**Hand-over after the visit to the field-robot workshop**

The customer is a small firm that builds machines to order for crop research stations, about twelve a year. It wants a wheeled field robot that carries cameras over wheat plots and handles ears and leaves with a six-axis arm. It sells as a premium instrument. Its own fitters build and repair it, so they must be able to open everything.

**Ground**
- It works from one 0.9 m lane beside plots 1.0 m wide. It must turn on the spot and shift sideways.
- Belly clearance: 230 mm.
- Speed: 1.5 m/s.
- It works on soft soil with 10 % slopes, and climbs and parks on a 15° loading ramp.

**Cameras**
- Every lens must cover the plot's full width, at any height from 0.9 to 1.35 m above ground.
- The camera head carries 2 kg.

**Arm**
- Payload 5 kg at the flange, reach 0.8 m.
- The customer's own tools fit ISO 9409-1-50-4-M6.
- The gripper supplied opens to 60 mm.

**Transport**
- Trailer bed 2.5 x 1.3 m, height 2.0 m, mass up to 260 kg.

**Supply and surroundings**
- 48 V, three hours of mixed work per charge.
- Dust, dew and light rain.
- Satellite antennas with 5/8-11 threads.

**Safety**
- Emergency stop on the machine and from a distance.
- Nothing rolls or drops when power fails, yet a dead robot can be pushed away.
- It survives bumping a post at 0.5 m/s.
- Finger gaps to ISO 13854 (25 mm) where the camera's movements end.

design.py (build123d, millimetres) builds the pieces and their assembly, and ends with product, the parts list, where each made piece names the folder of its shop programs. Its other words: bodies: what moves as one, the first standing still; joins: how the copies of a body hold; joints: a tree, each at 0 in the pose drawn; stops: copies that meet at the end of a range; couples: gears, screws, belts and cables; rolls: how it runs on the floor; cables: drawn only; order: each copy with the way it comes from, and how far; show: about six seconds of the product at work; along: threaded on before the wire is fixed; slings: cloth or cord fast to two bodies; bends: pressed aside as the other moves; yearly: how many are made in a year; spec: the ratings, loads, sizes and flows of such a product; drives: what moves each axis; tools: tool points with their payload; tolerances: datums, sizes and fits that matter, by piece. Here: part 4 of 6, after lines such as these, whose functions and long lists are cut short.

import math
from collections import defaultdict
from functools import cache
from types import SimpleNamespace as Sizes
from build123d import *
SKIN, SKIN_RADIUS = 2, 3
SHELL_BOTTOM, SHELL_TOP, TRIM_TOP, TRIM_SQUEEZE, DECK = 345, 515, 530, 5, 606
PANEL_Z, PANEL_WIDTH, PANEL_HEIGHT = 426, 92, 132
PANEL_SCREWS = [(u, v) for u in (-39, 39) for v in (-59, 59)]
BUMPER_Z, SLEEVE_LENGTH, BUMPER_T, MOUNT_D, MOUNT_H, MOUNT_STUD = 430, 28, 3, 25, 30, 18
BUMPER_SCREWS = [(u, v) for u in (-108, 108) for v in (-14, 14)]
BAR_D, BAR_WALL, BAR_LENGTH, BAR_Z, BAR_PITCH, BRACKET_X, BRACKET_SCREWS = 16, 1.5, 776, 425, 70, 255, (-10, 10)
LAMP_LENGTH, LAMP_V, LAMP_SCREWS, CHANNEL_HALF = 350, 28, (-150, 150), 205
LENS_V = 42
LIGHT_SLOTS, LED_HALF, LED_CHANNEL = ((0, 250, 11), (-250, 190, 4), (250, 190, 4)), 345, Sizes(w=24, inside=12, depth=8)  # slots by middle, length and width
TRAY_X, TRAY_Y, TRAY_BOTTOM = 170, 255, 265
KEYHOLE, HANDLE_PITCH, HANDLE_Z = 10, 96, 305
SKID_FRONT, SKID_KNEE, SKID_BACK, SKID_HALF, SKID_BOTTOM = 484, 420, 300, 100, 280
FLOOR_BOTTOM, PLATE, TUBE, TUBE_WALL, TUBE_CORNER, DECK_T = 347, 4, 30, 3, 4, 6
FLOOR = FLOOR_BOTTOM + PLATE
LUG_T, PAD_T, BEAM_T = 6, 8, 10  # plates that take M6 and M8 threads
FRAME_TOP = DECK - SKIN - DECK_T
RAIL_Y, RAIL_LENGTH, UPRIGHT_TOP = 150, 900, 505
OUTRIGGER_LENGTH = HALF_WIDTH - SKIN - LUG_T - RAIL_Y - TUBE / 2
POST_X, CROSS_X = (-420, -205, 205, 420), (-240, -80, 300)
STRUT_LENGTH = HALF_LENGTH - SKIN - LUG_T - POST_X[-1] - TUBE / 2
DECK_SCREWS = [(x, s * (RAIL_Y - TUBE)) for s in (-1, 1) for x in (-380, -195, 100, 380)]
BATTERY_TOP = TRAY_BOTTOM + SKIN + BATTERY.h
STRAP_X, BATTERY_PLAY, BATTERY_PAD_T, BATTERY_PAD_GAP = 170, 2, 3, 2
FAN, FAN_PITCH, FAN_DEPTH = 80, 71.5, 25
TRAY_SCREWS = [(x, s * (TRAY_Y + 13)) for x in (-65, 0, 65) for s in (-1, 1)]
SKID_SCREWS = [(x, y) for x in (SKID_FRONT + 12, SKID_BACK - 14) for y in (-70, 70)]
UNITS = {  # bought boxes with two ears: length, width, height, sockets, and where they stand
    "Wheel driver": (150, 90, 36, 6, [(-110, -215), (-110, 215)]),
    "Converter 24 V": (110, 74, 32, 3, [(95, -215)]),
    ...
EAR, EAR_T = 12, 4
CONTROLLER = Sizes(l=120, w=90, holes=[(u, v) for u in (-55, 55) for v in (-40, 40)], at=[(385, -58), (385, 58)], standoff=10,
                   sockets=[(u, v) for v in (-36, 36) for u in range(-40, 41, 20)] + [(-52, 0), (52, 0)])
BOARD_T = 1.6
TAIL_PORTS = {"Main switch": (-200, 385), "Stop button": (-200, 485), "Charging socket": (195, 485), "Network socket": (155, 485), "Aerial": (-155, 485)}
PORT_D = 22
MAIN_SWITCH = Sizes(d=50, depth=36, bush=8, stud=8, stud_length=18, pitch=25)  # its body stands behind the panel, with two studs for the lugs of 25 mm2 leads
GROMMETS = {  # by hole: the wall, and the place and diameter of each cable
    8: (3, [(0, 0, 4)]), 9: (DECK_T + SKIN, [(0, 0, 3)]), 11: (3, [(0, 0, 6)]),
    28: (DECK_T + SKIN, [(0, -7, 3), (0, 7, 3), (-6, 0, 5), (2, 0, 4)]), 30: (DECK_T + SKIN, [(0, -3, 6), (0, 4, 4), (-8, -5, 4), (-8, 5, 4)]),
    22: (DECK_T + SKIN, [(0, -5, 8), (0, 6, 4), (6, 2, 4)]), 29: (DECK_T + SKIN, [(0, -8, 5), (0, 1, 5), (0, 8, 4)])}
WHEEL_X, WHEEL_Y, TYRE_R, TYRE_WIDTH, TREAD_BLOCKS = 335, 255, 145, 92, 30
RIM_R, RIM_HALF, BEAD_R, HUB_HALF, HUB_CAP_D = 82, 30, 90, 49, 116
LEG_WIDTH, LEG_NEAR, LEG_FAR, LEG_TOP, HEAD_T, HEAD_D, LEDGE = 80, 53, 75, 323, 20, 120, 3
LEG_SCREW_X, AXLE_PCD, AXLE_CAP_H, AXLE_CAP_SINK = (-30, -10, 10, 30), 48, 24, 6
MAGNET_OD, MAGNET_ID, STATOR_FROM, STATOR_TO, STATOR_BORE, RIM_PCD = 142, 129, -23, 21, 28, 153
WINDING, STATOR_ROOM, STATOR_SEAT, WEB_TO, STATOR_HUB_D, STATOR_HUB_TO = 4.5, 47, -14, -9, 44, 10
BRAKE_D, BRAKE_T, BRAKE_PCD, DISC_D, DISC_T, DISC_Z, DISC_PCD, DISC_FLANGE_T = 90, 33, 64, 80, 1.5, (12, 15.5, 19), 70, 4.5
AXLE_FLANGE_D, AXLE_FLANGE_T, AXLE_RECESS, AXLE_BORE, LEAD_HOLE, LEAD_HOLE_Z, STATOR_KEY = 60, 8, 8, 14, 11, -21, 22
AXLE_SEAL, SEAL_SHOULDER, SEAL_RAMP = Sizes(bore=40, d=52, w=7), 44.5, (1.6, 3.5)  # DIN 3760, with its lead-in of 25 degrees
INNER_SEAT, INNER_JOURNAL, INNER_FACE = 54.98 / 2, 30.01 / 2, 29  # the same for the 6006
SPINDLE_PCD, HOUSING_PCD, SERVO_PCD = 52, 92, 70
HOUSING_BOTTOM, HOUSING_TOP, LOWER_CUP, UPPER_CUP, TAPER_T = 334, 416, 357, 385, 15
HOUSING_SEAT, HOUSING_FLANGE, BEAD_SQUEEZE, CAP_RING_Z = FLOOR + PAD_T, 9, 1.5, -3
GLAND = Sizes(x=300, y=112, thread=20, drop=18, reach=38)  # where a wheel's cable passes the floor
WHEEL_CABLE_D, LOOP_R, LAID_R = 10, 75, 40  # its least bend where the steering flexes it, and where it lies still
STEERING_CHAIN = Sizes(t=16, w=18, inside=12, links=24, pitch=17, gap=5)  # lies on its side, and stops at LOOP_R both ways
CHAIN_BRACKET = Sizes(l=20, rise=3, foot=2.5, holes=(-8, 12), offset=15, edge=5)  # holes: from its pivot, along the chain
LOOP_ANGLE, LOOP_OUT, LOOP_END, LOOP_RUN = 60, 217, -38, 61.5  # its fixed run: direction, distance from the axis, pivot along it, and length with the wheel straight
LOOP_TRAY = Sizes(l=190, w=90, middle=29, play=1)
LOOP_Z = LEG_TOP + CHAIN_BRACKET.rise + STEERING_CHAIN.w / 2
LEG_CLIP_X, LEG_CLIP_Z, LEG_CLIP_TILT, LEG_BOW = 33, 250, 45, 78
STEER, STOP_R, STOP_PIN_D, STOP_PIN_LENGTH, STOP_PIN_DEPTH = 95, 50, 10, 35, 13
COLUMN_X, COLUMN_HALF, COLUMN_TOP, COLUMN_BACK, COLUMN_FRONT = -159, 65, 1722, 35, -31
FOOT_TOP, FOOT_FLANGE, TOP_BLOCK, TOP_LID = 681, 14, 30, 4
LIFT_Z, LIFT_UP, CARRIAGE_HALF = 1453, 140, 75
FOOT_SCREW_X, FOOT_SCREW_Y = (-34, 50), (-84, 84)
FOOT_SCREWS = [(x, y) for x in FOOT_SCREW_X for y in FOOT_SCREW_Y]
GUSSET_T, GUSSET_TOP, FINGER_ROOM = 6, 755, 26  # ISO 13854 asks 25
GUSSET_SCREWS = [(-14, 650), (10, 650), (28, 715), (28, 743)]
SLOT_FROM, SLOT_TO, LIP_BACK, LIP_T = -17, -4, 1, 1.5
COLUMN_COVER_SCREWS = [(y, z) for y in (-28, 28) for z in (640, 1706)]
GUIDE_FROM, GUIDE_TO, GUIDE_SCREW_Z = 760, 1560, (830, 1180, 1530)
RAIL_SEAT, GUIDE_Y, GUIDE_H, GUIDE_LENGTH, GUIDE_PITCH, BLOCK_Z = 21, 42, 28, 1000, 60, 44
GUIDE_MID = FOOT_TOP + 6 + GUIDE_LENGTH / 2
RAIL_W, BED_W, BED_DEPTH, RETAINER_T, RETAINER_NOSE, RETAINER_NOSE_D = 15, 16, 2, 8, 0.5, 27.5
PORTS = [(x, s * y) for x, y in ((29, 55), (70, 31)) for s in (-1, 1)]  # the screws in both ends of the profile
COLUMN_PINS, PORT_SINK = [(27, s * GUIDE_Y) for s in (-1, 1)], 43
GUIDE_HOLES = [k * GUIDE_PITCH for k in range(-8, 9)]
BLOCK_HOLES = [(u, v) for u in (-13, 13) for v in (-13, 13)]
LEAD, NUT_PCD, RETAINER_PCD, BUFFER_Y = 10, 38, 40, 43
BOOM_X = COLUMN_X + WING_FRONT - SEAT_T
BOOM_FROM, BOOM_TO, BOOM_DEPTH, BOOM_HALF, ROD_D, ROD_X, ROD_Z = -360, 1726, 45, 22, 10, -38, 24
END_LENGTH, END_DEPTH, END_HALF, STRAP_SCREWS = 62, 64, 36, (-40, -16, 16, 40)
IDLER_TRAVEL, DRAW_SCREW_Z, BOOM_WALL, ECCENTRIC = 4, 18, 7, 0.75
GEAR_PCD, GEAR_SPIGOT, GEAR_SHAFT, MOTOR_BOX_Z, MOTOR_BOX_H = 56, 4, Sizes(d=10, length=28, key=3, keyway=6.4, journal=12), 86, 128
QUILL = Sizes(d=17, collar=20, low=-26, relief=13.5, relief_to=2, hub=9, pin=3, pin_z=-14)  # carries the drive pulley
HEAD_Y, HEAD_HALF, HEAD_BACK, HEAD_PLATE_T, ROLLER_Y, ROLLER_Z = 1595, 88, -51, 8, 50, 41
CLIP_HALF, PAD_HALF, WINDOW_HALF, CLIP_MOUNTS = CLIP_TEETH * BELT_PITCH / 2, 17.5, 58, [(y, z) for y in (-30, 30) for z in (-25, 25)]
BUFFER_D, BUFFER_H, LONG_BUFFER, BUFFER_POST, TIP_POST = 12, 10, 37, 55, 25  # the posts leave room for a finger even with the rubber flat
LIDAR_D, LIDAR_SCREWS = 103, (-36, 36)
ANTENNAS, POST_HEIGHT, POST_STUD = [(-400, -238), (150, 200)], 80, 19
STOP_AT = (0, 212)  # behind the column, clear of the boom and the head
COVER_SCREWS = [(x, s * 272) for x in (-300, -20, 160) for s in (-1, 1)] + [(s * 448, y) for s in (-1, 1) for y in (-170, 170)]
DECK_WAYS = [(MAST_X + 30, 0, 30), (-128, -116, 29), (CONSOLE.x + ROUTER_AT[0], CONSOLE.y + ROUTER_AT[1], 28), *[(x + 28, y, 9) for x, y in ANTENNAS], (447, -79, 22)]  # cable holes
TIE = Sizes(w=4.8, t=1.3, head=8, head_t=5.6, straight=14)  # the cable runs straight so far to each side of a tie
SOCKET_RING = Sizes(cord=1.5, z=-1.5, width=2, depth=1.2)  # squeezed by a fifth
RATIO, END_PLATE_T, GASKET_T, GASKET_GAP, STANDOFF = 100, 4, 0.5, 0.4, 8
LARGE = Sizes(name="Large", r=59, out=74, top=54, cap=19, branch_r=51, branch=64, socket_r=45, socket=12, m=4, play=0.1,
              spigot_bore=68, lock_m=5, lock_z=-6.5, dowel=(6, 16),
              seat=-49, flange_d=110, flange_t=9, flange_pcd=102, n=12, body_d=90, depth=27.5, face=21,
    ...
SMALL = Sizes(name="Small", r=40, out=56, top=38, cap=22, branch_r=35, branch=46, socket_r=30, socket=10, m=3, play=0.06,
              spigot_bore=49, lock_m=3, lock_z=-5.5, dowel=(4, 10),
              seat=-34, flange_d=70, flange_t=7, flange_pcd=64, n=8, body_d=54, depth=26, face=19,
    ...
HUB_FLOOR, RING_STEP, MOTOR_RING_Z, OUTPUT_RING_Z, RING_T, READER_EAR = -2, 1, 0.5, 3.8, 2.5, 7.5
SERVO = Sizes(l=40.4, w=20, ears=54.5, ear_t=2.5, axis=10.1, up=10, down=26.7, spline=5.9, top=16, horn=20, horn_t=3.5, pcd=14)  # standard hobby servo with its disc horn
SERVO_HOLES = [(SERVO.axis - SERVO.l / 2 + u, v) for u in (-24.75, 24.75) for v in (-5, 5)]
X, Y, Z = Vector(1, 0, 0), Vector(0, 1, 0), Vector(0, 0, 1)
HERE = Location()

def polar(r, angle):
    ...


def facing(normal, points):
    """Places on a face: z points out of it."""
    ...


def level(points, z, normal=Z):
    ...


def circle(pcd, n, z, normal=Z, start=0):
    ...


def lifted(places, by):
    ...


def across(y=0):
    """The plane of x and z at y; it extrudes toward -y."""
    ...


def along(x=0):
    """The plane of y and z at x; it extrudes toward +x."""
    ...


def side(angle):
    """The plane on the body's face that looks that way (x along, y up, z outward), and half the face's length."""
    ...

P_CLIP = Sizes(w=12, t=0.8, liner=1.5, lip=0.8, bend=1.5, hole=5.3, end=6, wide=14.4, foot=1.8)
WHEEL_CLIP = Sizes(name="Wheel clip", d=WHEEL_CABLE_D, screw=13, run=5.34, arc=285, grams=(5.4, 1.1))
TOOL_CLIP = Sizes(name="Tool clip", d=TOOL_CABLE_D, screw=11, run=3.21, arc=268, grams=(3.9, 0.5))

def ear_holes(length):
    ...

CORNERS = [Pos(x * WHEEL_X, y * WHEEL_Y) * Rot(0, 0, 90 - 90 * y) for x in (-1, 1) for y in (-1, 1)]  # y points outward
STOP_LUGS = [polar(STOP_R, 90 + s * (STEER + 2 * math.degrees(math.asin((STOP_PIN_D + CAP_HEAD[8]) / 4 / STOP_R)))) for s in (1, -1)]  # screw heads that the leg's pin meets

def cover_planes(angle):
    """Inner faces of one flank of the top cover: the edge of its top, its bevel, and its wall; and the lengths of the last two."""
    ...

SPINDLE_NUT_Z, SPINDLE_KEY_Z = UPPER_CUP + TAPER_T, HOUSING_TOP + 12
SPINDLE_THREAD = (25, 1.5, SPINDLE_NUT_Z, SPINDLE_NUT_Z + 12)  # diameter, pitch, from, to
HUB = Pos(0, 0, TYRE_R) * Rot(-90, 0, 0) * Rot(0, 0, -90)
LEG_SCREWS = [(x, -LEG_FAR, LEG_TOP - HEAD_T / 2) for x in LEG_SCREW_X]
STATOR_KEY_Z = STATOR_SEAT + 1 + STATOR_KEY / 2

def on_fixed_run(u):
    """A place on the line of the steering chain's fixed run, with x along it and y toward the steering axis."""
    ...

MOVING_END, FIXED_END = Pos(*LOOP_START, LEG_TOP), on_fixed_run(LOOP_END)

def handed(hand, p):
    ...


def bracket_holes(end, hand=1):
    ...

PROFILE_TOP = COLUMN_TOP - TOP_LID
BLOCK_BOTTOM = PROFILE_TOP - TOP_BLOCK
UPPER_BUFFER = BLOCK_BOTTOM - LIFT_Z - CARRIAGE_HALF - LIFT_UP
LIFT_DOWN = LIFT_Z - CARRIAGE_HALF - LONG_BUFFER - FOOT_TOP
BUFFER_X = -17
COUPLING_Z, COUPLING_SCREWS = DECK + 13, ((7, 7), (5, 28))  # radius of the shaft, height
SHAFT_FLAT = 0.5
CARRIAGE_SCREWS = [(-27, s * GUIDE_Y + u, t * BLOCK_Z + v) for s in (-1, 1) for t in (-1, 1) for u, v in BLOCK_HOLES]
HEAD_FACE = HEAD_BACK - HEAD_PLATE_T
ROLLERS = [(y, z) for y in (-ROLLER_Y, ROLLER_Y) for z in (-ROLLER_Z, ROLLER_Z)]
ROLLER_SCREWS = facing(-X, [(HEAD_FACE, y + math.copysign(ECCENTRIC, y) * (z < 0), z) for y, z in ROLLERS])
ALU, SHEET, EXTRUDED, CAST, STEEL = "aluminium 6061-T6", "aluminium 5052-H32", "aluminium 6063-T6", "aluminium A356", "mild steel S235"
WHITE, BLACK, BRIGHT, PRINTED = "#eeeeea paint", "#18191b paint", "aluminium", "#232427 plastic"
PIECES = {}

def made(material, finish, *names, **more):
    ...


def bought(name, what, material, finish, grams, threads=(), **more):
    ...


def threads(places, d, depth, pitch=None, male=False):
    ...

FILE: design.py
def axial(d, z0, z1, pitch=None, male=False):
    return threads([Pos(0, 0, z1)], d, z1 - z0, pitch, male)


made(STEEL, BLACK, "Floor plate", "Long rail", "Post", "Cross rail", "Outrigger", "Bumper strut", "Steering pad", "Deck lug", "Column beam", "Corner plate", "End plate", "Side lug", "Battery strap", "Bumper")
made(STEEL, "#2c3034 paint", "Side bar", "Bar bracket")
made(STEEL, "#55585a paint", "Battery tray")
made(STEEL, WHITE, "Arm stand")
made(SHEET, "#62848e paint", "Side shell", "Nose panel", "Tail panel")
made(SHEET, "#54565f paint", "Top cover")
made(SHEET, BLACK, "Corner panel", "Lamp end", "Skid pan", "Skid cheek", "Chain guide", "Chain arm", "Drive hatch", "Hood cover")
made(SHEET, WHITE, "Column cover")
made(ALU, BRIGHT, "Deck plate", "Steering housing", "Leg head", "Leg", "Axle cap", "Column foot", "Bearing retainer", "Gusset", "Lift carriage", "Boom seat", "Lidar plate", "Belt clip", "Tool adapter")
made(ALU, BLACK, "Sleeve", "Rim", "Outer hub cover", "Inner hub cover", "Boom clamp", "Drive housing", "Idler housing", "End strap", "Head plate", "Belt pad")
made(ALU, WHITE, "Column top", "Arm plate", "Arm foot", "Upper tube", "Forearm tube", "Tool flange")
made(ALU, BLACK, "Antenna post", threads=axial(8, -POST_STUD, -2, male=True) + axial(15.875, POST_HEIGHT + 4, POST_HEIGHT + 16, 25.4 / 11, True))
made(EXTRUDED, WHITE, "Column profile")
made(EXTRUDED, "#2d2a2c paint", "Boom profile", "Chain tray", "Cable duct", "Lamp channel")
made("steel C45", "zinc steel", "Spindle", threads=axial(SPINDLE_THREAD[0], *SPINDLE_THREAD[2:], SPINDLE_THREAD[1], True))
made("steel C45", "zinc steel", "Axle", "Pulley quill")
made("hardened shaft steel", "chrome", "Guide rod")
made("stainless steel 303", "stainless steel", "Idler axle")
made("acetal (POM)", "#dfe0ee plastic", "Hub cap")
made("acrylic", "#12b45e plastic", "Side lens", "Wing lens")
made("acrylic", "#e8ecf6 plastic", "Bright strip")
made("rubber EPDM", "black rubber", "Finger pad", "Camera gasket")
made("PA12", PRINTED, "Motor hood", "Camera box", "Camera lid", "Camera cradle", "Lidar housing")
made("PA12", "#9b9fa4 plastic", "Tube band")
made("PA12", "#d4d5d8 plastic", "Gripper body")
made("PA12", "#a3123c plastic", "Driven finger")
made("PA12", "#2b2550 plastic", "Idle finger")
made("resin", "#303136 paint", "Console")
made(CAST, WHITE, "Elbow")
made("FR4", "green", "Controller board")

bought("Edge trim", "self-adhesive EPDM sponge profile 8 x 20, cut from the roll", "foam", "black rubber", 240)
bought("Battery pad", "self-adhesive EPDM sponge strip 40 x 3, 200 long", "foam", "black rubber", 5)
bought("Light bar", "LED light bar 350 mm, 24 V 18 W", "polycarbonate", "#e6eef2 plastic", 260, threads(level([(u, 0) for u in LAMP_SCREWS], 0, -Z), 4, 8))
bought("LED channel", f"flanged aluminium channel for LED strip, {LED_CHANNEL.w} x {LED_CHANNEL.depth}, cut to {2 * LED_HALF + 10}", "aluminium", BRIGHT, 70)
bought("LED strip", "self-adhesive LED strip, green, 24 V 5 W", "polyimide", "white plastic", 14)
bought("Bumper mount", f"rubber buffer mount {MOUNT_D} x {MOUNT_H} M6, stud {MOUNT_STUD} mm and tapped hole, bonded steel plates", "rubber NR", "black rubber", 34,
       axial(6, -MOUNT_STUD, 0, male=True) + axial(6, MOUNT_H - 6, MOUNT_H))
bought("Bar plug", "ribbed tube plug 16 x 1.5", "LDPE", "black plastic", 1, flexible=True)
bought("Battery", "LiFePO4 battery 48 V 30 Ah, 90 A, 210 A for 10 s, with protection board, thermistors, 150 A fuse and 20 A fused charging port", "steel", "#27408c paint", 15000)
bought("Tray handle", f"bow handle, {HANDLE_PITCH} centres, M4", "aluminium", "black paint", 36, threads(level([(s * HANDLE_PITCH / 2, 0) for s in (-1, 1)], 0, -Z), 4, 10))
bought("Wheel driver", "two-channel brushless servo driver 48 V 2 x 30 A, CAN in and out, safe torque off, brake outputs with a 24 V input of their own", "aluminium", "black paint", 620)
bought("Converter 24 V", "DC-DC converter 48 V to 24 V 15 A", "aluminium", BRIGHT, 480)
bought("Converter 12 V", "DC-DC converter 48 V to 12 V 15 A", "aluminium", BRIGHT, 480)
bought("Computer", "fanless industrial computer 24 V 45 W", "aluminium", "dark grey paint", 2100)
bought("Lift driver", "servo driver 48 V 30 A peak, CAN in and out, safe torque off, brake output with a 24 V input of its own", "aluminium", "black paint", 320)
bought("Brake chopper", "brake chopper for a 48 V bus, switching at 56 V, with 1.2 ohm resistor, 2.6 kW for 1 s", "aluminium", BRIGHT, 420)
bought("Safety relay", "two-channel safety relay 24 V, force-guided, three outputs 6 A", "PBT", "#d9a514 plastic", 190)
bought("Inertial sensor", "inertial measurement unit 12 V 0.5 W", "aluminium", "#c8501e paint", 60)
bought("Contactor", "DC contactor 48 V 250 A, 24 V coil, with mirror contact", "PBT", "black plastic", 340)
bought("Precharge relay", "precharge relay 48 V with 22 ohm 50 W resistor, 24 V coil", "PBT", "black plastic", 110)
bought("Low-voltage fuse block", "two-rail blade fuse block 32 V, two 5 A and four 3 A fuses, with minus bar", "PBT", "black plastic", 145)
bought("Radio receiver", "2.4 GHz receiver 12 V 1 W, with two stop contacts that open on the handset's emergency stop or a lost link", "ABS", "dark grey plastic", 120)
bought("Fuse box", "fuse box 58 V, 125 A slow main fuse, two blade fuses and minus bar", "PBT", "black plastic", 180)
bought("Drive fuse block", "distribution block 58 V 250 A, six fused ways and minus bar", "PBT", "black plastic", 240)
bought("Body fan", "axial fan 80 x 25, 24 V 2 W, with filter", "PBT", "black plastic", 90)
for hole, (wall, ways) in GROMMETS.items():
    bought(f"Grommet {hole}", f"slit rubber grommet for a {hole} mm hole, {wall} mm panel, {len(ways)}-way", "rubber", "black rubber", 1 + hole // 10)
bought("Main switch", "rotary battery switch 48 V 250 A, single-hole rear mounting, two stud terminals", "PA6", "red plastic", 160, axial(PORT_D, -SKIN, MAIN_SWITCH.bush, 1, True))
for part, what, finish, grams in (("Charging socket", "charging socket 48 V 15 A, keyed", "nickel", 45),
                                  ("Network socket", "RJ45 panel socket with cap", "black plastic", 25), ("Aerial", "2.4 GHz panel aerial", "black plastic", 40),
                                  ("Stop button", "sealed mushroom stop switch, latching, two break contacts, 24 V 3 A", "red plastic", 70)):
    bought(part, what, "PA6", finish, grams, axial(PORT_D, -12, 0, 1, True))
bought("Panel nut", "hex lock nut M22x1", "brass", "nickel", 5, axial(PORT_D, 0, 3, 1))
for height in (CONTROLLER.standoff, STANDOFF):
    bought(f"Standoff M3x{height}", f"hexagon standoff M3 x {height}, male and female", "brass", "brass", 2, axial(3, -4, 0, male=True) + axial(3, height - 6, height))
for part, length, grams in (("Buffer post", BUFFER_POST, 17), ("Tip post", TIP_POST, 8)):
    bought(part, f"hexagon standoff M4 x {length}, male and female", "steel", "zinc steel", grams, axial(4, -6, 0, male=True) + axial(4, length - 8, length))

bought("Taper cup", "taper roller bearing 32005", "bearing steel", "bright steel", 40)
bought("Taper cone", "taper roller bearing 32005", "bearing steel", "bright steel", 72)
bought("Spindle seal", "rotary shaft seal 30 x 47 x 7", "rubber NBR", "black rubber", 12)
bought("Spindle nut", "self-locking slotted shaft nut KM5, M25 x 1.5", "steel", "bright steel", 30, axial(25, 0, 7, 1.5))
for part, size, grams in (("Spindle key", "5 x 5 x 20", 4), ("Stator key", f"6 x 6 x {STATOR_KEY}", 6)):
    bought(part, f"parallel key DIN 6885 A {size}", "steel", "bright steel", grams)
what = "brushless servo gear motor 48 V 100 W, planetary 50 to 1, 25 N m, hollow output, absolute encoder, CAN drive with switched terminator"
bought("Steering motor", what, "steel", "black paint", 1500)
bought("Steering output", what, "steel", "bright steel", 150)
what = "hub motor stator and magnet ring 142 x 44, 48 V 600 W, 20 N m, Hall sensors and encoder"
bought("Hub stator", what, "laminated silicon steel", "copper", 2450)
bought("Magnet ring", what, "steel ring with neodymium magnets", "nickel", 950)
what = f"spring-applied three-disc brake 25 N m, 24 V 20 W, {BRAKE_D} x {BRAKE_T}, with counter plate, preset air gap and flanged splined hub"
bought("Wheel brake", what, "steel", "zinc steel", 970, threads(circle(BRAKE_PCD, 3, WEB_TO, -Z, 30), 5, 13))
bought("Wheel brake disc", what, "steel", "grey steel", 240, threads(circle(DISC_PCD, 3, RIM_HALF), 4, DISC_FLANGE_T))
bought("Axle seal", f"rotary shaft seal {AXLE_SEAL.bore} x {AXLE_SEAL.d} x {AXLE_SEAL.w}", "rubber NBR", "black rubber", 11)
bought("Axle clip", "circlip DIN 471 30 x 1.5", "spring steel", "blackened steel", 3, flexible=True)
bought("Wheel socket", "sealed hybrid socket M22, keyed, 3 x 30 A and 12 signal contacts, rear mounting", "brass", "nickel", 35, axial(PORT_D, -6, 12, 1, True))
bought("Wheel plug", "sealed angled hybrid plug M22, keyed, 3 x 30 A and 12 signal contacts", "PA6", "black plastic", 40, axial(PORT_D, 4, 12.5, 1))
bought("Cable gland", "90 degree cable gland M20 x 1.5, cable 7 to 13 mm, nylon, IP68, with sealing ring", "PA6", "black plastic", 22, axial(GLAND.thread, 0, 11, 1.5, True))
bought("Gland nut", "lock nut M20 x 1.5, nylon", "PA6", "black plastic", 2, axial(GLAND.thread, 0, 6, 1.5))
for clip in (WHEEL_CLIP, TOOL_CLIP):
    what = f"P-clip {clip.d} mm, band {P_CLIP.w} wide, rubber-lined steel, M5"
    bought(f"{clip.name} band", what, "zinc steel", "zinc steel", clip.grams[0])
    bought(f"{clip.name} liner", what, "rubber", "black rubber", clip.grams[1], flexible=True)
bought("Tyre", "foam-filled tyre 290 x 92 for a 6.5 inch two-part rim, 150 kg", "rubber NR", "#2a2a2c rubber", 1900)

what = "profile rail and carriage 15, standard, 1000 long, 11.4 kN"
bought("Guide rail", what, "bearing steel", "ground steel", 1450)
bought("Guide block", what, "bearing steel", "ground steel", 180, threads(facing(-X, [(-GUIDE_H, u, v) for u, v in BLOCK_HOLES]), 4, 6))
what = "ball screw and nut 16 x 10, thread 1007 long, 10.8 kN"
bought("Ball screw", what, "bearing steel", "bright steel", 1520, axial(12, FOOT_TOP - 28, FOOT_TOP - 16, 1, True))
bought("Ball nut", what, "bearing steel", "grey steel", 241)
bought("Screw nut", "bearing lock nut M12 x 1", "steel", "blackened steel", 7, axial(12, 0, 6, 1))
bought("Screw seal", "rotary shaft seal 16 x 24 x 4", "rubber NBR", "black rubber", 2)
bought("Slot lip", "self-adhesive strip brush 18 x 1.5, nylon bristles, cut from the roll", "PA6", "#c01a2c plastic", 22, flexible=True)
bought("Coupling", "jaw coupling 30 x 34, bores 14 and 10, 7.5 N m", "aluminium", BRIGHT, 48, [t for r, z in COUPLING_SCREWS for t in threads(facing(-X, [(-15, 0, z)]), 4, 15 - r)])
what = "servo motor 48 V 400 W, 1.27 N m, 3000 rpm, 60 flange, holding brake, multi-turn absolute encoder"
bought("Lift motor", what, "aluminium", "black paint", 1680)
bought("Lift motor shaft", what, "steel", "bright steel", 72)
for part, size, grams in (("Upper buffer", f"16 x {UPPER_BUFFER}", 8), ("Long buffer", f"16 x {LONG_BUFFER}", 12), ("Boom buffer", f"{BUFFER_D} x {BUFFER_H}", 3)):
    bought(part, f"rubber buffer {size}, M4 stud", "rubber", "black rubber", grams, axial(4, -6, 0, male=True))
bought("Zero sensor", "inductive proximity switch, flat, side-sensing, all metals at 8 mm, 24 V", "PBT", "#d9a514 plastic", 12)
bought("Lift chain", "energy chain 18 x 32, with end brackets", "PA6", PRINTED, 420, flexible=True)
bought("Boom chain", "energy chain 15 x 23, with end brackets", "PA6", PRINTED, 260, flexible=True)
bought("Drive pulley", f"timing pulley HTD 5M, 20 teeth, 15 mm belt, finished bore {QUILL.d} H7, {QUILL.pin} mm pin hole in the hub", "aluminium", BRIGHT, 30)
what = "idler pulley HTD 5M, 20 teeth, on two ball bearings, bore 8"
bought("Idler pulley", what, "aluminium", BRIGHT, 36)
bought("Idler sleeve", what, "steel", "bright steel", 20)
bought("Belt", "timing belt HTD 5M, 15 wide, polyurethane with steel cords, open, 4400 long", "TPU", "black rubber", 260, flexible=True)
what = "servo gear motor 48 V 200 W, planetary 5 to 1, 3 N m, holding brake, encoder, CAN drive with switched terminator"
bought("Traverse motor", what, "aluminium", "#303136 paint", 1500, threads(level([(0, -14), (0, 14)], MOTOR_BOX_Z - END_HALF + MOTOR_BOX_H - 5), 4, 8))
bought("Traverse shaft", what, "steel", "bright steel", 32)
bought("Relay box", "sealed USB and CAN relay box, 24 V 2 W", "aluminium", "black paint", 220)
for roller, stud, kind, offset in (("Roller", "Roller stud", "concentric", 0), ("Eccentric roller", "Eccentric stud", "eccentric", ECCENTRIC)):
    what = f"track roller with a groove for a 10 mm rod, on ball bearings, {kind} stud M6"
    bought(roller, what, "bearing steel", "bright steel", 38)
    bought(stud, what, "steel", "bright steel", 18, threads([Pos(0, offset) * Rot(180, 0, 0)], 6, 14))
bought("Head fan", "axial fan 40 x 10, 12 V 0.8 W", "PBT", "black plastic", 15, threads(circle(32 * math.sqrt(2), 4, 0, -Z, 45), 3, 10))
bought("Fan filter", "open-cell filter foam, 30 ppi, 12 thick, cut from the mat", "foam", "black rubber", 0.3, flexible=True)
bought("Camera hub", "USB hub with servo and fan outputs, 24 V to 12, 6 and 5 V, 30 W", "ABS", "black plastic", 45)
camera_threads = threads(level([(-22.5, 0), (22.5, 0)], 0, -Z), 3, 6)
bought("Depth camera", "stereo depth camera 90 x 25 x 25, USB 5 V 3 W", "aluminium", "#45474c paint", 75, camera_threads)
bought("Multispectral camera", "six-band multispectral camera 12 V 5 W", "aluminium", "black paint", 110, camera_threads)
bought("Colour camera", "industrial colour camera 29 x 29 with lens, USB 5 V 2 W", "aluminium", "black paint", 70, threads(level([(-10, 0), (10, 0)], 0, -Z), 3, 6))
what = "hobby servo standard 70 g, digital, steel gears, 180 deg, 3 N m, 6 V, with aluminium disc horn"
bought("Servo case", what, "PA6", "black plastic", 66)
bought("Servo output", what, "aluminium", BRIGHT, 4, threads(circle(SERVO.pcd, 4, SERVO.top), 3, SERVO.horn_t))

what = "16-line lidar 12 V 10 W, Ethernet"
bought("Lidar base", what, "aluminium", "#b9bdc2 paint", 420, threads(level([(0, y) for y in LIDAR_SCREWS], 0, -Z), 5, 9))
bought("Lidar window", what, "polycarbonate", "#123c4a plastic", 300)
bought("Lidar top", what, "aluminium", "#d9dbdf paint", 200)
what = "status display 62 x 62, 12 V 1 W"
bought("Display bezel", what, "aluminium", BRIGHT, 30)
bought("Display glass", what, "glass", "#4c5a1e plastic", 15)
what = "RTK survey antenna 140 mm, 5/8-11"
bought("Antenna base", what, "aluminium", "black paint", 240, axial(15.875, 0, 18, 25.4 / 11))
bought("Antenna dome", what, "ASA", "white plastic", 140)
bought("Console screen", "bar touch display 280 x 48, 12 V 4 W", "glass", "#15161c plastic", 150)
bought("Router", "industrial 4G router with two-antenna RTK receiver, 12 V 6 W", "aluminium", "white paint", 330)
bought("Handset", "2.4 GHz radio handset, cordless, with emergency stop", "ABS", "white plastic", 300)
bought("Arm controller", "cobot controller 48 V 20 A, CAN, stop input, 6 V tool output", "aluminium", "#1d1e21 paint", 3200)
bought("Encoder reader", "two-track magnetic encoder read head, absolute, 5 V, LVTTL signals", "PBT", "black plastic", 2)
bought("Tube plug", "keyed in-line plug and socket, 2 x 20 A and 2 signal contacts", "PA6", "#d9a514 plastic", 6)
bought("Wrist fuse", "in-line fuse holder 58 V with 7.5 A fuse and keyed plugs, 2 signal contacts", "PA6", "#d9a514 plastic", 9)
bought("Tool plug", "sealed in-line plug and socket, 3 x 3 A, keyed", "PA6", "black plastic", 6)
for link, length in (("Shoulder", 430), ("Upper arm", 360), ("Forearm", 300), ("Wrist", 300), ("Flange", 300)):
    bought(f"{link} tie", f"cable tie {length} x {TIE.w}, weatherproof nylon, white, its end cut off", "PA6", "white plastic", 2, flexible=True)
bought("Pivot washer", "plastic disc washer 3.2 x 15 x 1.5", "PA6", "black plastic", 0.4)
bought("Diamond pin", "diamond locating pin 6 x 16, shank m6, relieved head f7, 8 long, hardened", "stainless steel 420", "bright steel", 3)
PIECES.update({"Flange pin": {"bought": "ISO2338 6x20"}, "Column pin": {"bought": "ISO2338 6x16"}, "Foot pin": {"bought": "ISO2338 6x16"},
               "Tube pin": {"bought": "ISO2338 4x6"}, "Stop pin": {"bought": f"ISO2338 {STOP_PIN_D}x{STOP_PIN_LENGTH}"},
               "Pulley pin": {"bought": f"ISO2338 {QUILL.pin}x22"}, "Set screw": {"bought": "ISO4026 M4x5"}, "Nut M3": {"bought": "ISO4032 M3"},
               "Lock nut M3": {"bought": "ISO10511 M3"}, "Lock nut M8": {"bought": "ISO7040 M8"}, "Press nut M6": {"bought": "CLINCH M6"}, "Cap ring": {"bought": "ORING 37x2"}})

for j, reducer, grams, motor, iron, brake, coil in ((LARGE, "25, 100 to 1, 87 N m at 2000 rpm, 140 N m on average, bore 29", (1330, 420, 200), "85 x 23, bore 51, 2.4 N m at 13 A", (464, 191), "3.2 N m", (355, 45)),
                                                    (SMALL, "14, 100 to 1, 10 N m at 2000 rpm, 14 N m on average, bore 14", (440, 142, 70), "60 x 10, bore 33, 0.5 N m at 4 A", (135, 52), "0.4 N m", (80, 10))):
    made(CAST, WHITE, f"{j.name} housing")
    made(ALU, BRIGHT, f"{j.name} hub", f"{j.name} cable tube")
    made(ALU, WHITE, f"{j.name} collar")
    made(ALU, "#ee9a78 paint", f"{j.name} bearing plate")
    made("aluminium 7075-T6", BRIGHT, f"{j.name} rotor shaft")
    made("PA12", WHITE, f"{j.name} cap")
    made("rubber EPDM", "light grey rubber", f"{j.name} gasket")
    made("FR4", "green", f"{j.name} driver board")
    what = f"strain wave reducer, high-torque hollow unit {reducer}"
    bought(f"{j.name} reducer case", what, "alloy steel", "grey steel", grams[0])
    bought(f"{j.name} reducer output", what, "bearing steel", "bright steel", grams[1], threads(circle(j.output_pcd, j.n, -j.face, -Z, 180 / j.n), j.m, 2 * j.m))
    bought(f"{j.name} reducer input", what, "alloy steel", "bright steel", grams[2], threads(circle(j.input_pcd, 3, j.depth + 6), 3, 5.2))
    what = f"frameless torque motor {motor}, wound for 3000 rpm at 48 V"
    bought(f"{j.name} stator", what, "laminated silicon steel", "copper", iron[0])
    bought(f"{j.name} rotor", what, "steel ring with neodymium magnets", "nickel", iron[1])
    what = f"thin spring-applied brake {brake}, 24 V, {j.brake_d} x {j.brake_t}"
    bought(f"{j.name} brake", what, "steel", "zinc steel", coil[0], threads(circle(j.brake_pcd, 3, 0, start=60), 3, 6))
    bought(f"{j.name} brake disc", what, "steel", "grey steel", coil[1])
    bought(f"{j.name} seal", f"dust seal ring {j.flange_d - 5} x {j.flange_d + 1} x 3", "rubber NBR", "light grey rubber", 3)
    bought(f"{j.name} dowel", f"pull dowel ISO 8735 {j.dowel[0]} x {j.dowel[1]} m6, hardened", "stainless steel 420", "bright steel", 3 if j is LARGE else 0.9)
    PIECES[f"{j.name} socket ring"] = {"bought": f"ORING {2 * (j.socket_r - SOCKET_RING.cord):g}x{SOCKET_RING.cord}"}
    bought(f"{j.name} cable bush", f"sleeve grommet for a {j.way_d} mm hole, {END_PLATE_T + j.spigot} long", "silicone", "white rubber", 0.3)
    bought(f"{j.name} motor ring", f"magnetic encoder ring {j.bearing[1] + 4}, bore {j.bearing[0] - RING_STEP}", "steel", "dark grey steel", 8)
    bought(f"{j.name} bus socket", f"keyed socket and flat plug for a {j.tube[0] - 2 * j.tube[1]:g} mm hole, 2 x {20 if j is LARGE else 8} A and 2 signal contacts", "PA6", "#d9a514 plastic", j.plug - 3)
    bought(f"{j.name} output ring", f"magnetic encoder ring {j.bearing[1] + 4}, bore {j.tube[0] - RING_STEP}, absolute", "steel", "dark grey steel", 10)

BEARINGS = {"6005": (25, 47, 12), "6006": (30, 55, 13), "6703": LARGE.steady, "6700": SMALL.steady, "6805": LARGE.bearing, "6802": SMALL.bearing, "6000": (10, 26, 8), "7001": (12, 28, 8),
            "6203": (17, 40, 12), "6903": (17, 30, 7)}
for number in BEARINGS:
    for ring in ("Inner", "Outer"):
        if number == "7001":
            bought(f"{ring} ring {number}", "sealed angular contact ball bearing 7001", "bearing steel", "bright steel", 10)
        elif number in ("6703", "6700"):
            bought(f"{ring} ring {number}", f"thin-section ball bearing {number}-ZZ", "bearing steel", "bright steel", 2 if number == "6703" else 1)
        else:
            PIECES[f"{ring} ring {number}"] = {"bought": f"BEARING {number}"}

made(STEEL, BLACK, "Loop tray")
STEERING_CHAINS = {1: "Right-hand steering chain", -1: "Left-hand steering chain"}
for hand, part in STEERING_CHAINS.items():
    what = (f"energy chain {STEERING_CHAIN.t} x {STEERING_CHAIN.w}, R{LOOP_R} with reverse bend R{LOOP_R}, {STEERING_CHAIN.links} snap-open links of {STEERING_CHAIN.pitch}, "
            f"with {part.split()[0].lower()} side-mount end brackets, steel sleeves in their holes, and strain reliefs")
    bought(part, what, "PA6", PRINTED, 70, flexible=True)


# ================================================================ where everything goes, in the order of assembly
PLACES, BODIES = defaultdict(list), defaultdict(list)
JOINS, JOINTS, COUPLES, DRIVES, STOPS, SLINGS, BENDS = [], [], [], [], [], [], []
STANDARDS = {"Cap": "ISO4762 M{}x{}", "Button": "ISO7380 M{}x{}", "Countersunk": "ISO10642 M{}x{}", "Tapping": "TAPPING {}x{}"}
PLATED = [("Cap", 6, 8), ("Button", 4, 8), ("Countersunk", 5, 16), *[("Countersunk", 3, length) for length in (10, 12, 14)]]  # the bright heads on bumpers, corner panels and arm
FLIP = Rot(180, 0, 0)
# Screws in metal threads are set with medium thread locker. Glue is structural epoxy on the arm's tubes, retaining compound on motors and bearings,
# polyurethane sealant round the lamp channel, and foam tape under lenses, screens, the LED channels and the hub.
# The dowels of the arm's sockets are pressed in with retaining compound; the screw heads beside them, and the tilt servo in its window, are bedded in non-setting sealant.


def direction(place, way=Z):
    return [round(v, 6) + 0.0 for v in (place * Pos(way)).position - place.position]


def point(place, at=(0, 0, 0)):
    return [round(v, 4) + 0.0 for v in (place * Pos(*at)).position]


class Bench:
    """A stage of the assembly: its frame of reference, the body that carries what is put on, and its steps."""

    def __init__(self, frame=HERE, body="chassis", steps=None):
        self.frame, self.body, self.steps = frame, body, [] if steps is None else steps

    def at(self, place=HERE, body=None):
        return Bench(self.frame * place, body or self.body, self.steps)

    def aside(self, place=HERE, body=None):
        return Bench(self.frame * place, body or self.body)

    def copy(self, piece, place=HERE, body=None):
        PLACES[piece].append(self.frame * place)
        name = f"{piece}-{len(PLACES[piece])}"
        BODIES[body or self.body].append(name)
        return name

    def step(self, names, way=Z, travel=60, **how):
        self.steps.append({"put": names, **(how or {"from": direction(self.frame, way), "travel": travel})} if self.steps else {"put": names})
        return names

    def put(self, piece, place=HERE, way=Z, travel=60, **joins):
        """One copy; joins name the copies that it is glued, welded or pressed to."""
        name = self.step([self.copy(piece, place)], way, travel)[0]
        join(name, **joins)
        return name

    def each(self, piece, places, way=Z, travel=60, **joins):
        names = self.step([self.copy(piece, p) for p in places], way, travel)
        for name in names:
            join(name, **joins)
        return names

    def unit(self, parts, place=HERE, way=Z, travel=60):
        """The parts of one bought unit, each with its body."""
        return self.step([self.copy(piece, place, body) for piece, body in parts], way, travel)

    def bearing(self, number, place, inner, outer, way=Z, travel=30):
        return self.unit([(f"Inner ring {number}", inner), (f"Outer ring {number}", outer)], place, way, travel)

    def screws(self, kind, m, length, places, clear=8):
        piece, ways = f"{kind} screw M{m}x{length}" if kind != "Tapping" else f"Tapping screw {m}x{length}", defaultdict(list)
        PIECES[piece] = {"bought": STANDARDS[kind].format(m, length), **({"finish": "zinc steel"} if (kind, m, length) in PLATED else {})}
        for place in places:
            ways[tuple(direction(place))].append(self.copy(piece, place))
        return [name for way, names in ways.items() for name in self.step(names, Vector(way), length + clear)]

    def bring(self, name, group, way=Z, travel=100, **how):
        self.steps.append({"group": name, "steps": group.steps})
        way_in = how or {"from": direction(self.frame, way), "travel": travel}
        self.steps.append({"put": ["@" + name], **(way_in if len(self.steps) > 1 else {})})


def join(name, **joins):
    for how, others in joins.items():
        JOINS.extend([name, other, how] for other in ([others] if isinstance(others, str) else others))


def joint(name, on, moves, place, span=None, kind="hinge", axis=Z, **more):
    JOINTS.append({"name": name, "type": kind, "on": on, "moves": moves, "at": point(place), "axis": direction(place, axis), **({"range": list(span)} if span else {}), **more})


def drive(name, by, rated, peak, speed, brake=False):
    DRIVES.append({"joint": name, "by": by, "rated": rated, "peak": peak, "speed": speed, "brake": brake})


def on_side(angle, z, u=0, out=0):
    return side(angle)[0].location * Pos(u, z, out)


def fit_clip(bench, clip):
    """The bench lies on its screw hole."""
    bench.unit([(f"{clip.name} band", None), (f"{clip.name} liner", None)], Pos(-clip.screw, 0), Z, 20)
    bench.screws("Button", 5, 10, [Pos(0, 0, P_CLIP.foot)])


def fit_pins(bench, piece, places, seat, travel):
    """A round pin, and a diamond pin with its relief toward it."""
    first, second = places
    bench.put(piece, first, travel=travel, press=seat)
    bench.put("Diamond pin", Plane(second.position, first.position - second.position, Z).location, travel=travel, press=seat)


def build_frame(bench):
    floor = bench.put("Floor plate", Pos(0, 0, FLOOR_BOTTOM))
    low, high, crosswise, outriggers = FLOOR + TUBE / 2, FRAME_TOP - TUBE / 2, Rot(0, 0, 90), []
    uppers, behind = [], -SKIN - LUG_T
    ends = bench.each("End plate", [on_side(a, BUMPER_Z, 0, behind) for a in (180, 0)], weld=floor)
    for s in (-1, 1):
        rail = bench.put("Long rail", Pos(0, s * RAIL_Y, low), weld=floor)
        for end, x in enumerate((-BRACKET_X, BRACKET_X)):
            outrigger = bench.put("Outrigger", Pos(x, s * (RAIL_Y + (TUBE + OUTRIGGER_LENGTH) / 2), low) * crosswise, weld=[floor, rail])
            bench.put("Steering pad", CORNERS[2 * end + (s > 0)] * Pos(0, 0, FLOOR), weld=[floor, rail, outrigger])
            outriggers.append((x, s, outrigger))
        posts = bench.each("Post", [Pos(x, s * RAIL_Y, (low + high) / 2) * Rot(0, 90, 0) for x in POST_X], weld=rail)
        for way, post, plate in zip((-1, 1), (posts[0], posts[-1]), ends):
            bench.put("Bumper strut", Pos(way * (POST_X[-1] + (TUBE + STRUT_LENGTH) / 2), s * RAIL_Y, BUMPER_Z), weld=[post, plate])
        uppers.append(bench.put("Long rail", Pos(0, s * RAIL_Y, high), weld=posts))
        bench.each("Deck lug", [Pos(x, y, FRAME_TOP) for x, y in DECK_SCREWS if y * s > 0], weld=uppers[-1])
    crossing = bench.each("Cross rail", [Pos(x, 0, high) * crosswise for x in CROSS_X], weld=uppers)
    bench.each("Column beam", [Pos(COLUMN_X, y, FRAME_TOP) for y in FOOT_SCREW_Y], weld=crossing[:2])
    bench.each("Corner plate", [on_side(a, PANEL_Z, 0, -SKIN - PLATE) for a in (45, 135, 225, 315)], weld=floor)
    for x, s, outrigger in outriggers:
        bench.put("Side lug", on_side(180 - 90 * s, BAR_Z, -s * x, behind), weld=outrigger)
    bench.each("Loop tray", [corner * loop_tray_at(cable_hand(corner)) for corner in CORNERS], -Z, weld=floor)


def build_wheel(bench, leg, wheel):
    axle = bench.put("Axle")
    turning = bench.at(body=wheel)

    def close(piece, place, number, z):
        cover = turning.aside(place)
        name = cover.put(piece)
        inner, outer = cover.bearing(number, Pos(0, 0, z), leg, wheel, -Z)
        join(outer, press=name)
        join(inner, press=axle)
        if place is FLIP:
            cover.put("Axle seal", Pos(0, 0, SEAL_SHOULDER), travel=20, press=name)
        bench.bring(f"{wheel}, {piece.lower()}", cover, Z, 110)
        return name

    close("Inner hub cover", FLIP, "6006", INNER_FACE)
    bench.put("Axle clip", Pos(0, 0, -INNER_FACE), travel=80)
    bench.put("Stator key", Pos(STATOR_BORE / 2 - 3.5, 0, STATOR_KEY_Z), X, 20)
    core = bench.aside()
    stator, ring = core.unit([("Hub stator", leg), ("Magnet ring", wheel)])
    core.unit([("Wheel brake", leg), ("Wheel brake disc", wheel)])
    core.screws("Cap", 5, 16, circle(BRAKE_PCD, 3, STATOR_SEAT, -Z, 30))
    bench.bring(f"{wheel}, stator", core, Z, 90)
    join(stator, press=axle)
    turning.put("Rim", travel=100, glue=ring)
    turning.at(FLIP).screws("Cap", 5, 12, circle(RIM_PCD, 6, RIM_HALF + 4))
    tyre = turning.put("Tyre", travel=120)
    cover = close("Outer hub cover", HERE, "6005", RIM_HALF)
    turning.screws("Cap", 5, 12, circle(RIM_PCD, 6, RIM_HALF + 4))
    turning.screws("Cap", 4, 12, circle(DISC_PCD, 3, HUB_HALF - 11))
    plug = turning.aside(Pos(0, 0, HUB_HALF))
    lid = plug.put("Hub cap")
    plug.put("Cap ring", Pos(0, 0, CAP_RING_Z), -Z, 10, press=[cover, lid])  # the ring is squeezed by a quarter between the two
    bench.bring(f"{wheel}, hub cap", plug, Z, 20)
    drive(wheel, [stator, ring], 20, 45, 790, True)
    return tyre


CORNER_NAMES = ["front left", "front right", "rear left", "rear right"]


def cable_hand(corner):
    """The way along a corner's x in which the middle of the body lies, and with it the loop of the wheel's cable."""
    return -math.copysign(1, corner.position.X * corner.position.Y)


def loop_tray_at(hand):
    return Pos(*handed(hand, on_fixed_run(LOOP_TRAY.middle).position)) * Rot(0, 0, hand * (LOOP_ANGLE - 180))


def leg_clip(hand):
    """Holds the cable on the leg's back, between the chain and the plug."""
    return Plane((-hand * LEG_CLIP_X, -LEG_FAR, LEG_CLIP_Z), X * hand, -Y).location * Rot(0, 0, hand * LEG_CLIP_TILT)


def cable_knee(hand):
    """Where the line of the gland's outlet meets that of the chain's fixed run."""
    return Vector(*handed(hand, (FIXED_END * Pos(-CHAIN_BRACKET.l - LAID_R, 0, LOOP_Z - LEG_TOP)).position))


def gland_at(hand):
    x, y, knee = hand * (WHEEL_X - GLAND.x), GLAND.y - WHEEL_Y, cable_knee(hand)
    return Plane((x, y, FLOOR_BOTTOM), (knee.X - x, knee.Y - y, 0), Z).location


def build_corner(bench, name):
    leg, wheel = f"{name} leg", f"{name} wheel"
    unit = bench.aside()
    housing = unit.put("Steering housing")
    cones = []
    for place, way in ((Pos(0, 0, LOWER_CUP) * FLIP, -Z), (Pos(0, 0, UPPER_CUP), Z)):  # back to back: the thick face of each cup lies on its shoulder
        cup, cone = unit.unit([("Taper cup", "chassis"), ("Taper cone", leg)], place, way)
        join(cup, press=housing)
        cones.append(cone)
    unit.put("Spindle seal", Pos(0, 0, HOUSING_BOTTOM), -Z, 20, press=housing)
    bench.bring(f"{name} steering housing", unit, Z, 300)
    bench.screws("Cap", 6, 16, circle(HOUSING_PCD, 4, HOUSING_SEAT + HOUSING_FLANGE, start=45))
    turning = bench.at(body=leg)
    turning.put("Spindle", way=-Z, travel=140, press=cones[0])
    turning.put("Spindle nut", Pos(0, 0, SPINDLE_NUT_Z))
    turning.put("Spindle key", Pos(4, 0, SPINDLE_KEY_Z), X, 50)
    motor = bench.unit([("Steering motor", "chassis"), ("Steering output", leg)], Pos(0, 0, HOUSING_TOP), Z, 220)
    bench.screws("Cap", 5, 16, circle(SERVO_PCD, 4, HOUSING_TOP + 8, start=45))
    lugs = bench.screws("Cap", 8, 10, level(STOP_LUGS, FLOOR_BOTTOM, -Z))
    head = turning.aside()
    pin = head.put("Stop pin", Pos(0, STOP_R, LEG_TOP - STOP_PIN_DEPTH), travel=20, press=head.put("Leg head"))
    bench.bring(f"{name} leg head", head, -Z, 60)
    turning.screws("Cap", 6, 20, circle(SPINDLE_PCD, 4, LEG_TOP - HEAD_T + 8, -Z, 45))
    fork, hand = turning.aside(), cable_hand(bench.frame)
    fork.put("Leg")
    fit_clip(fork.at(leg_clip(hand)), WHEEL_CLIP)
    SLINGS.append([fork.put(STEERING_CHAINS[hand], travel=20), leg, "chassis"])
    fork.screws("Button", 3, 8, level(bracket_holes(MOVING_END, hand), LEG_TOP + CHAIN_BRACKET.foot))
    bench.bring(leg, fork, -Vector(handed(hand, (*polar(1, LOOP_ANGLE), 0))), 40)
    turning.screws("Cap", 8, 35, facing(-Y, LEG_SCREWS))
    bench.screws("Button", 3, 10, level(bracket_holes(FIXED_END, hand), LEG_TOP - SKIN, -Z))
    bench.each("Lock nut M3", level(bracket_holes(FIXED_END, hand), LEG_TOP + CHAIN_BRACKET.foot), travel=10)
    hub = turning.aside(HUB)
    tyre = build_wheel(hub, leg, wheel)
    bench.bring(wheel, hub, Y, 200)
    inboard = turning.at(HUB * Pos(0, 0, -LEG_FAR) * FLIP)
    cap = inboard.aside()
    cap.put("Axle cap")
    cap.put("Wheel socket", Pos(0, 0, AXLE_CAP_H), -Z, 45)
    cap.put("Panel nut", Pos(0, 0, AXLE_CAP_H), travel=15)
    inboard.bring(f"{name} axle cap", cap, Z, 20)
    inboard.screws("Cap", 6, 40, circle(AXLE_PCD, 6, AXLE_CAP_H - AXLE_CAP_SINK), 25)
    inboard.put("Wheel plug", Pos(0, 0, AXLE_CAP_H), travel=15)
    bench.put("Cable gland", gland_at(hand), -Z, 15)
    bench.put("Gland nut", gland_at(hand) * Pos(0, 0, PLATE), travel=15)
    joint(f"{name} steering", "chassis", leg, bench.frame, (-STEER, STEER))
    STOPS.extend({"joint": f"{name} steering", "at": at, "between": [pin, lug]} for at, lug in zip((STEER, -STEER), lugs))
    joint(wheel, leg, wheel, Pos(bench.frame.position) * HUB)
    drive(f"{name} steering", motor, 25, 50, 180)
    return [wheel, tyre]


def build_electrics(bench):
    for angle in (0, 180):
        inside = bench.at(on_side(angle, BUMPER_Z, 0, -SKIN - LUG_T) * FLIP)
        inside.put("Body fan", way=-Y, travel=90)
        inside.screws("Cap", 4, 30, circle(FAN_PITCH * math.sqrt(2), 4, FAN_DEPTH, start=45))
    bench.put("Battery", Pos(0, 0, TRAY_BOTTOM + SKIN), -Z, 220)
    tray = bench.aside()
    tray.put("Battery tray", Pos(0, 0, TRAY_BOTTOM))
    for s in (-1, 1):
        wall = tray.at(Plane((s * TRAY_X, 0, HANDLE_Z), Y, X * s).location)
        wall.put("Tray handle", travel=15)
        wall.screws("Button", 4, 8, level([(u * HANDLE_PITCH / 2, 0) for u in (-1, 1)], -SKIN, -Z))
    bench.bring("battery tray", tray, -Z, 100)
    bench.screws("Button", 4, 8, level(TRAY_SCREWS, FLOOR_BOTTOM - SKIN, -Z))
    strap = bench.aside()
    strap.put("Battery pad", Pos(0, 0, BATTERY_TOP - BATTERY_PAD_T + BATTERY_PAD_GAP), -Z, 20, glue=strap.put("Battery strap", Pos(0, 0, FLOOR)))
    bench.bring("battery strap", strap, path=[[0, 0, 50], [0, -400, 0]])
    bench.screws("Button", 4, 6, level([(-STRAP_X, 0), (STRAP_X, 0)], FLOOR + SKIN))
    for piece, (length, *_, places) in UNITS.items():
        bench.each(piece, [Pos(x, y, FLOOR) for x, y in places], travel=100)
        bench.screws("Cap", 4, 8, level([(x + u, y + v) for x, y in places for u, v in ear_holes(length)], FLOOR + EAR_T))
    holes, top = [(x + u, y + v) for x, y in CONTROLLER.at for u, v in CONTROLLER.holes], FLOOR + CONTROLLER.standoff
    bench.each(f"Standoff M3x{CONTROLLER.standoff}", level(holes, FLOOR), travel=20)
    bench.each("Controller board", [Pos(x, y, top) for x, y in CONTROLLER.at])
    bench.screws("Button", 3, 6, level(holes, top + BOARD_T))


def panel_mount(bench, piece, place, from_behind=False):
    way, nut = (-Z, 0) if from_behind else (Z, -SKIN - 3)
    bench.at(place).put(piece, way=way)
    bench.at(place).put("Panel nut", Pos(0, 0, nut), -way, 50)

def build_bodywork(bench):
    for angle in (0, 180):
        skid = bench.aside(Rot(0, 0, angle) * Pos(0, 0, FLOOR_BOTTOM))
        pan = skid.put("Skid pan")
        skid.put("Skid cheek", across(-SKID_HALF + 14).location, -Y, 20, weld=pan)
        skid.put("Skid cheek", across(SKID_HALF - 14 + SKIN).location, Y, 20, weld=pan)
        bench.bring(f"skid {angle // 180 + 1}", skid, -Z, 80)
        bench.at(Rot(0, 0, angle)).screws("Button", 4, 6, level(SKID_SCREWS, FLOOR_BOTTOM - SKIN, -Z))
    deck = bench.put("Deck plate", Pos(0, 0, FRAME_TOP))
    bench.screws("Countersunk", 6, 12, level(DECK_SCREWS, FRAME_TOP + DECK_T))
    lid = bench.aside(Pos(0, 0, DECK - SKIN))
    cover = lid.put("Top cover")
    nose = lid.at(cover_planes(180)[2].location * Pos(0, LAMP_V))
    lamp = nose.aside()
    channel = lamp.put("Lamp channel")
    for turn in (HERE, Rot(0, 0, 180)):
        lamp.at(turn * along(CHANNEL_HALF).location).put("Lamp end", travel=10, glue=channel)
    lamp.put("Light bar", Pos(0, 0, -17), travel=30)
    lamp.screws("Button", 4, 10, level([(u, 0) for u in LAMP_SCREWS], -20, -Z))
    nose.bring("head lamp", lamp, -Z, 8)
    join(channel, glue=cover)
    for angle in (90, 270):
        _, bevel, wall, bevel_length, _ = cover_planes(angle)
        flank = lid.at(wall.location * Pos(0, LENS_V))
        light = flank.aside()
        carrier = light.put("LED channel")
        light.put("LED strip", Pos(0, 0, 1 - LED_CHANNEL.depth), travel=20, glue=carrier)
        flank.bring(f"side light {angle // 180 + 1}", light, -Z, 20)
        join(carrier, glue=cover)
        flank.put("Side lens", Pos(0, 0, SKIN), travel=20, glue=cover)
        flank.each("Wing lens", [Pos(0, 0, SKIN), Pos(0, 0, 2 * SKIN) * Rot(0, 180, 0)], travel=20, glue=cover)
        lid.at(bevel.location).put("Bright strip", Pos(0, bevel_length * 0.65, SKIN), travel=20, glue=cover)
    panel_mount(lid, "Stop button", Pos(*STOP_AT, SKIN))
    lid.put("Edge trim", Pos(0, 0, SHELL_TOP - DECK + SKIN), -Z, 40, glue=cover)
    bench.bring("top cover", lid, Z, 100)
    bench.screws("Button", 4, 8, level(COVER_SCREWS, DECK))
    for x, y, d in DECK_WAYS:
        bench.put(f"Grommet {d}", Pos(x, y, FRAME_TOP), travel=20, press=deck)


def build_panels(bench):
    for angle in (0, 180):
        bench.at(Rot(0, 0, angle)).put("Side shell", way=Y, travel=120)
    bench.at(on_side(180, 0)).put("Nose panel", travel=30)
    tail = bench.aside(on_side(0, 0))
    tail.put("Tail panel")
    for piece, at in TAIL_PORTS.items():
        panel_mount(tail, piece, Pos(*at), from_behind=piece == "Main switch")
    bench.bring("tail", tail, X, 70)
    for angle in (45, 135, 225, 315):
        corner = bench.at(on_side(angle, PANEL_Z))
        corner.put("Corner panel", travel=20)
        corner.screws("Button", 4, 8, level(PANEL_SCREWS, SKIN))
    for angle in (0, 180):
        end = bench.at(on_side(angle, BUMPER_Z))
        end.each("Bumper mount", level(BUMPER_SCREWS, 0), travel=30)
        end.put("Bumper", Pos(0, 0, MOUNT_H), travel=40)
        end.screws("Cap", 6, 8, level(BUMPER_SCREWS, MOUNT_H + BUMPER_T))
    for angle in (90, 270):
        flank, screws = bench.at(on_side(angle, BAR_Z)), [(u, v) for u in (-BRACKET_X, BRACKET_X) for v in BRACKET_SCREWS]
        flank.each("Sleeve", level(screws, 0), travel=20)
        guard = flank.aside(Pos(0, 0, SLEEVE_LENGTH))
        bars = [Pos(0, s * BAR_PITCH / 2, PLATE / 2) * Rot(0, 90, 0) for s in (-1, 1)]
        first = guard.put("Side bar", bars[0])
        brackets = guard.each("Bar bracket", [Pos(u, 0) for u in (-BRACKET_X, BRACKET_X)], Y, weld=first)
        for bar, place in zip((first, guard.put("Side bar", bars[1], Y, weld=brackets)), bars):
            for turn in (HERE, FLIP):
                guard.at(place * turn).put("Bar plug", Pos(0, 0, BAR_LENGTH / 2), travel=20, press=bar)
        flank.bring(f"side guard {angle // 180 + 1}", guard, Z, 40)
        flank.screws("Cap", 6, 40, level(screws, SLEEVE_LENGTH + PLATE))


COLUMN = Pos(COLUMN_X, 0)
BOOM = Pos(BOOM_X, 0, LIFT_Z)
HEAD = BOOM * Pos(0, HEAD_Y)


def build_column(bench):
    column = bench.aside(COLUMN)
    foot = column.put("Column foot")
    for z in (16, 8):
        column.bearing("7001", Pos(0, 0, FOOT_TOP - z), "lift screw", "chassis")
    retainer = column.put("Bearing retainer", Pos(0, 0, FOOT_TOP), travel=20)
    column.screws("Cap", 4, 16, circle(RETAINER_PCD, 4, FOOT_TOP + RETAINER_T, start=45))
    column.put("Screw seal", Pos(0, 0, FOOT_TOP + RETAINER_T) * FLIP, travel=10, press=retainer)
    fit_pins(column, "Column pin", level(COLUMN_PINS, FOOT_TOP - 8), foot, 15)
    lower = column.each("Long buffer", level([(BUFFER_X, s * BUFFER_Y) for s in (-1, 1)], FOOT_TOP), travel=15)
    nut_z = LIFT_Z - CARRIAGE_HALF
    spindle = column.aside()  # the top bearing is pressed on with the screw's lower end on the anvil; the carriage's bore passes over it
    screw, nut = spindle.step([spindle.copy("Ball screw", HERE, "lift screw"), spindle.copy("Ball nut", Pos(0, 0, nut_z), "lift")])
    join(spindle.bearing("6000", Pos(0, 0, BLOCK_BOTTOM), "lift screw", "chassis")[0], press=screw)
    column.bring("ball screw", spindle, Z, 90)
    turning, lift = column.at(body="lift screw"), column.at(Pos(0, 0, LIFT_Z), "lift")
    turning.put("Screw nut", Pos(0, 0, FOOT_TOP - 22), -Z, 70)
    turning.put("Coupling", Pos(0, 0, COUPLING_Z), -Z)
    motor = column.unit([("Lift motor", "chassis"), ("Lift motor shaft", "lift screw")], Pos(0, 0, DECK), -Z, 40)
    turning.each("Set screw", facing(-X, [(SHAFT_FLAT - r - 5, 0, COUPLING_Z + z) for r, z in COUPLING_SCREWS]), -X, 50)
    column.screws("Cap", 5, 16, circle(SERVO_PCD, 4, DECK - 8, -Z, 45))
    carriage = lift.put("Lift carriage", travel=340)
    lift.screws("Cap", 5, 20, circle(NUT_PCD, 4, -CARRIAGE_HALF - 10, -Z, 45))
    guides = column.aside()
    profile = guides.put("Column profile")
    for s in (-1, 1):
        guides.put("Guide rail", Pos(RAIL_SEAT, s * GUIDE_Y, GUIDE_MID), -X, 40)
        guides.screws("Cap", 4, 16, facing(-X, [(RAIL_SEAT - 9.7, s * GUIDE_Y, GUIDE_MID + z) for z in GUIDE_HOLES]))
        for z in (-BLOCK_Z, BLOCK_Z):
            guides.at(body="lift").put("Guide block", Pos(RAIL_SEAT, s * GUIDE_Y, LIFT_Z + z), Z, 360)
    fit_pins(guides, "Column pin", level(COLUMN_PINS, PROFILE_TOP - 12), profile, 20)
    column.bring("guides", guides, path=[[0, 0, 10], [80, 0, 0]])
    column.screws("Cap", 8, 50, level(PORTS, DECK + PORT_SINK, -Z), PORT_SINK)
    for s in (-1, 1):
        BENDS.append([column.put("Slot lip", across(s * COLUMN_HALF + (s < 0) * LIP_T).location, Y * s, 30, glue=profile), carriage])
        column.put("Gusset", across(s * COLUMN_HALF + (s > 0) * GUSSET_T).location, Y * s, 40)
        column.screws("Button", 5, 14, facing(Y * s, [(x, s * (COLUMN_HALF + GUSSET_T), z) for x, z in GUSSET_SCREWS]))
    lift.screws("Cap", 4, 20, lifted(facing(-X, CARRIAGE_SCREWS), -5))
    cap = column.aside()
    cap.put("Column top")
    upper = cap.each("Upper buffer", level([(BUFFER_X, s * BUFFER_Y) for s in (-1, 1)], BLOCK_BOTTOM, -Z), -Z, 15)
    column.bring("column top", cap, Z, 70)
    column.screws("Button", 6, 16, level(PORTS, COLUMN_TOP))
    column.put("Column cover", way=-X, travel=30)
    column.screws("Button", 4, 8, facing(-X, [(COLUMN_FRONT - SKIN, y, z) for y, z in COLUMN_COVER_SCREWS]))
    bench.bring("column", column, Z, 160)
    bench = bench.at(COLUMN)
    bench.screws("Cap", 8, 30, level(FOOT_SCREWS, DECK + FOOT_FLANGE))
    bench.put("Chain guide", way=-Y, travel=30)
    bench.screws("Button", 4, 8, facing(-Y, [(28, -COLUMN_HALF - SKIN, z) for z in GUIDE_SCREW_Z]))
    joint("lift", "chassis", "lift", COLUMN * Pos(0, 0, LIFT_Z), (-LIFT_DOWN, LIFT_UP), "slide")
    joint("lift screw", "chassis", "lift screw", COLUMN * Pos(0, 0, FOOT_TOP))
    COUPLES.append({"follows": "lift screw", "drive": "lift", "ratio": -360 / LEAD, "between": [screw, nut], "unit": True})
    STOPS.extend([{"joint": "lift", "at": -LIFT_DOWN, "between": [carriage, lower[0]]}, {"joint": "lift", "at": LIFT_UP, "between": [carriage, upper[0]]}])
    drive("lift", motor, 700, 2100, 150, True)


def servo(bench, place, body):
    mount = bench.at(place)
    parts = mount.unit([("Servo case", bench.body), ("Servo output", body)], travel=40)
    mount.screws("Tapping", 2.9, 9.5, level(SERVO_HOLES, SERVO.ear_t))
    return parts


def build_head(bench):
    plate = bench.put("Head plate")
    rollers = []
    for k, (y, z) in enumerate(ROLLERS, 1):
        stud = Pos(HEAD_BACK, y, z) * Rot(0, 90, 0) * Rot(0, 0, 180 * (y < 0))
        pieces = ("Roller stud", "Roller") if z > 0 else ("Eccentric stud", "Eccentric roller")
        rollers.append(bench.step([bench.copy(pieces[0], stud), bench.copy(pieces[1], stud * Pos(0, 0, ROD_X - HEAD_BACK), f"roller {k}")], X, 30)[1])
        joint(f"roller {k}", "head", f"roller {k}", bench.frame * stud * Pos(0, 0, ROD_X - HEAD_BACK))
    bench.screws("Countersunk", 6, 20, ROLLER_SCREWS)
    clip = bench.put("Belt clip", way=X, travel=30)
    bench.screws("Countersunk", 3, 12, facing(-X, [(HEAD_FACE, y, z) for y, z in CLIP_MOUNTS]))
    return plate, clip, rollers
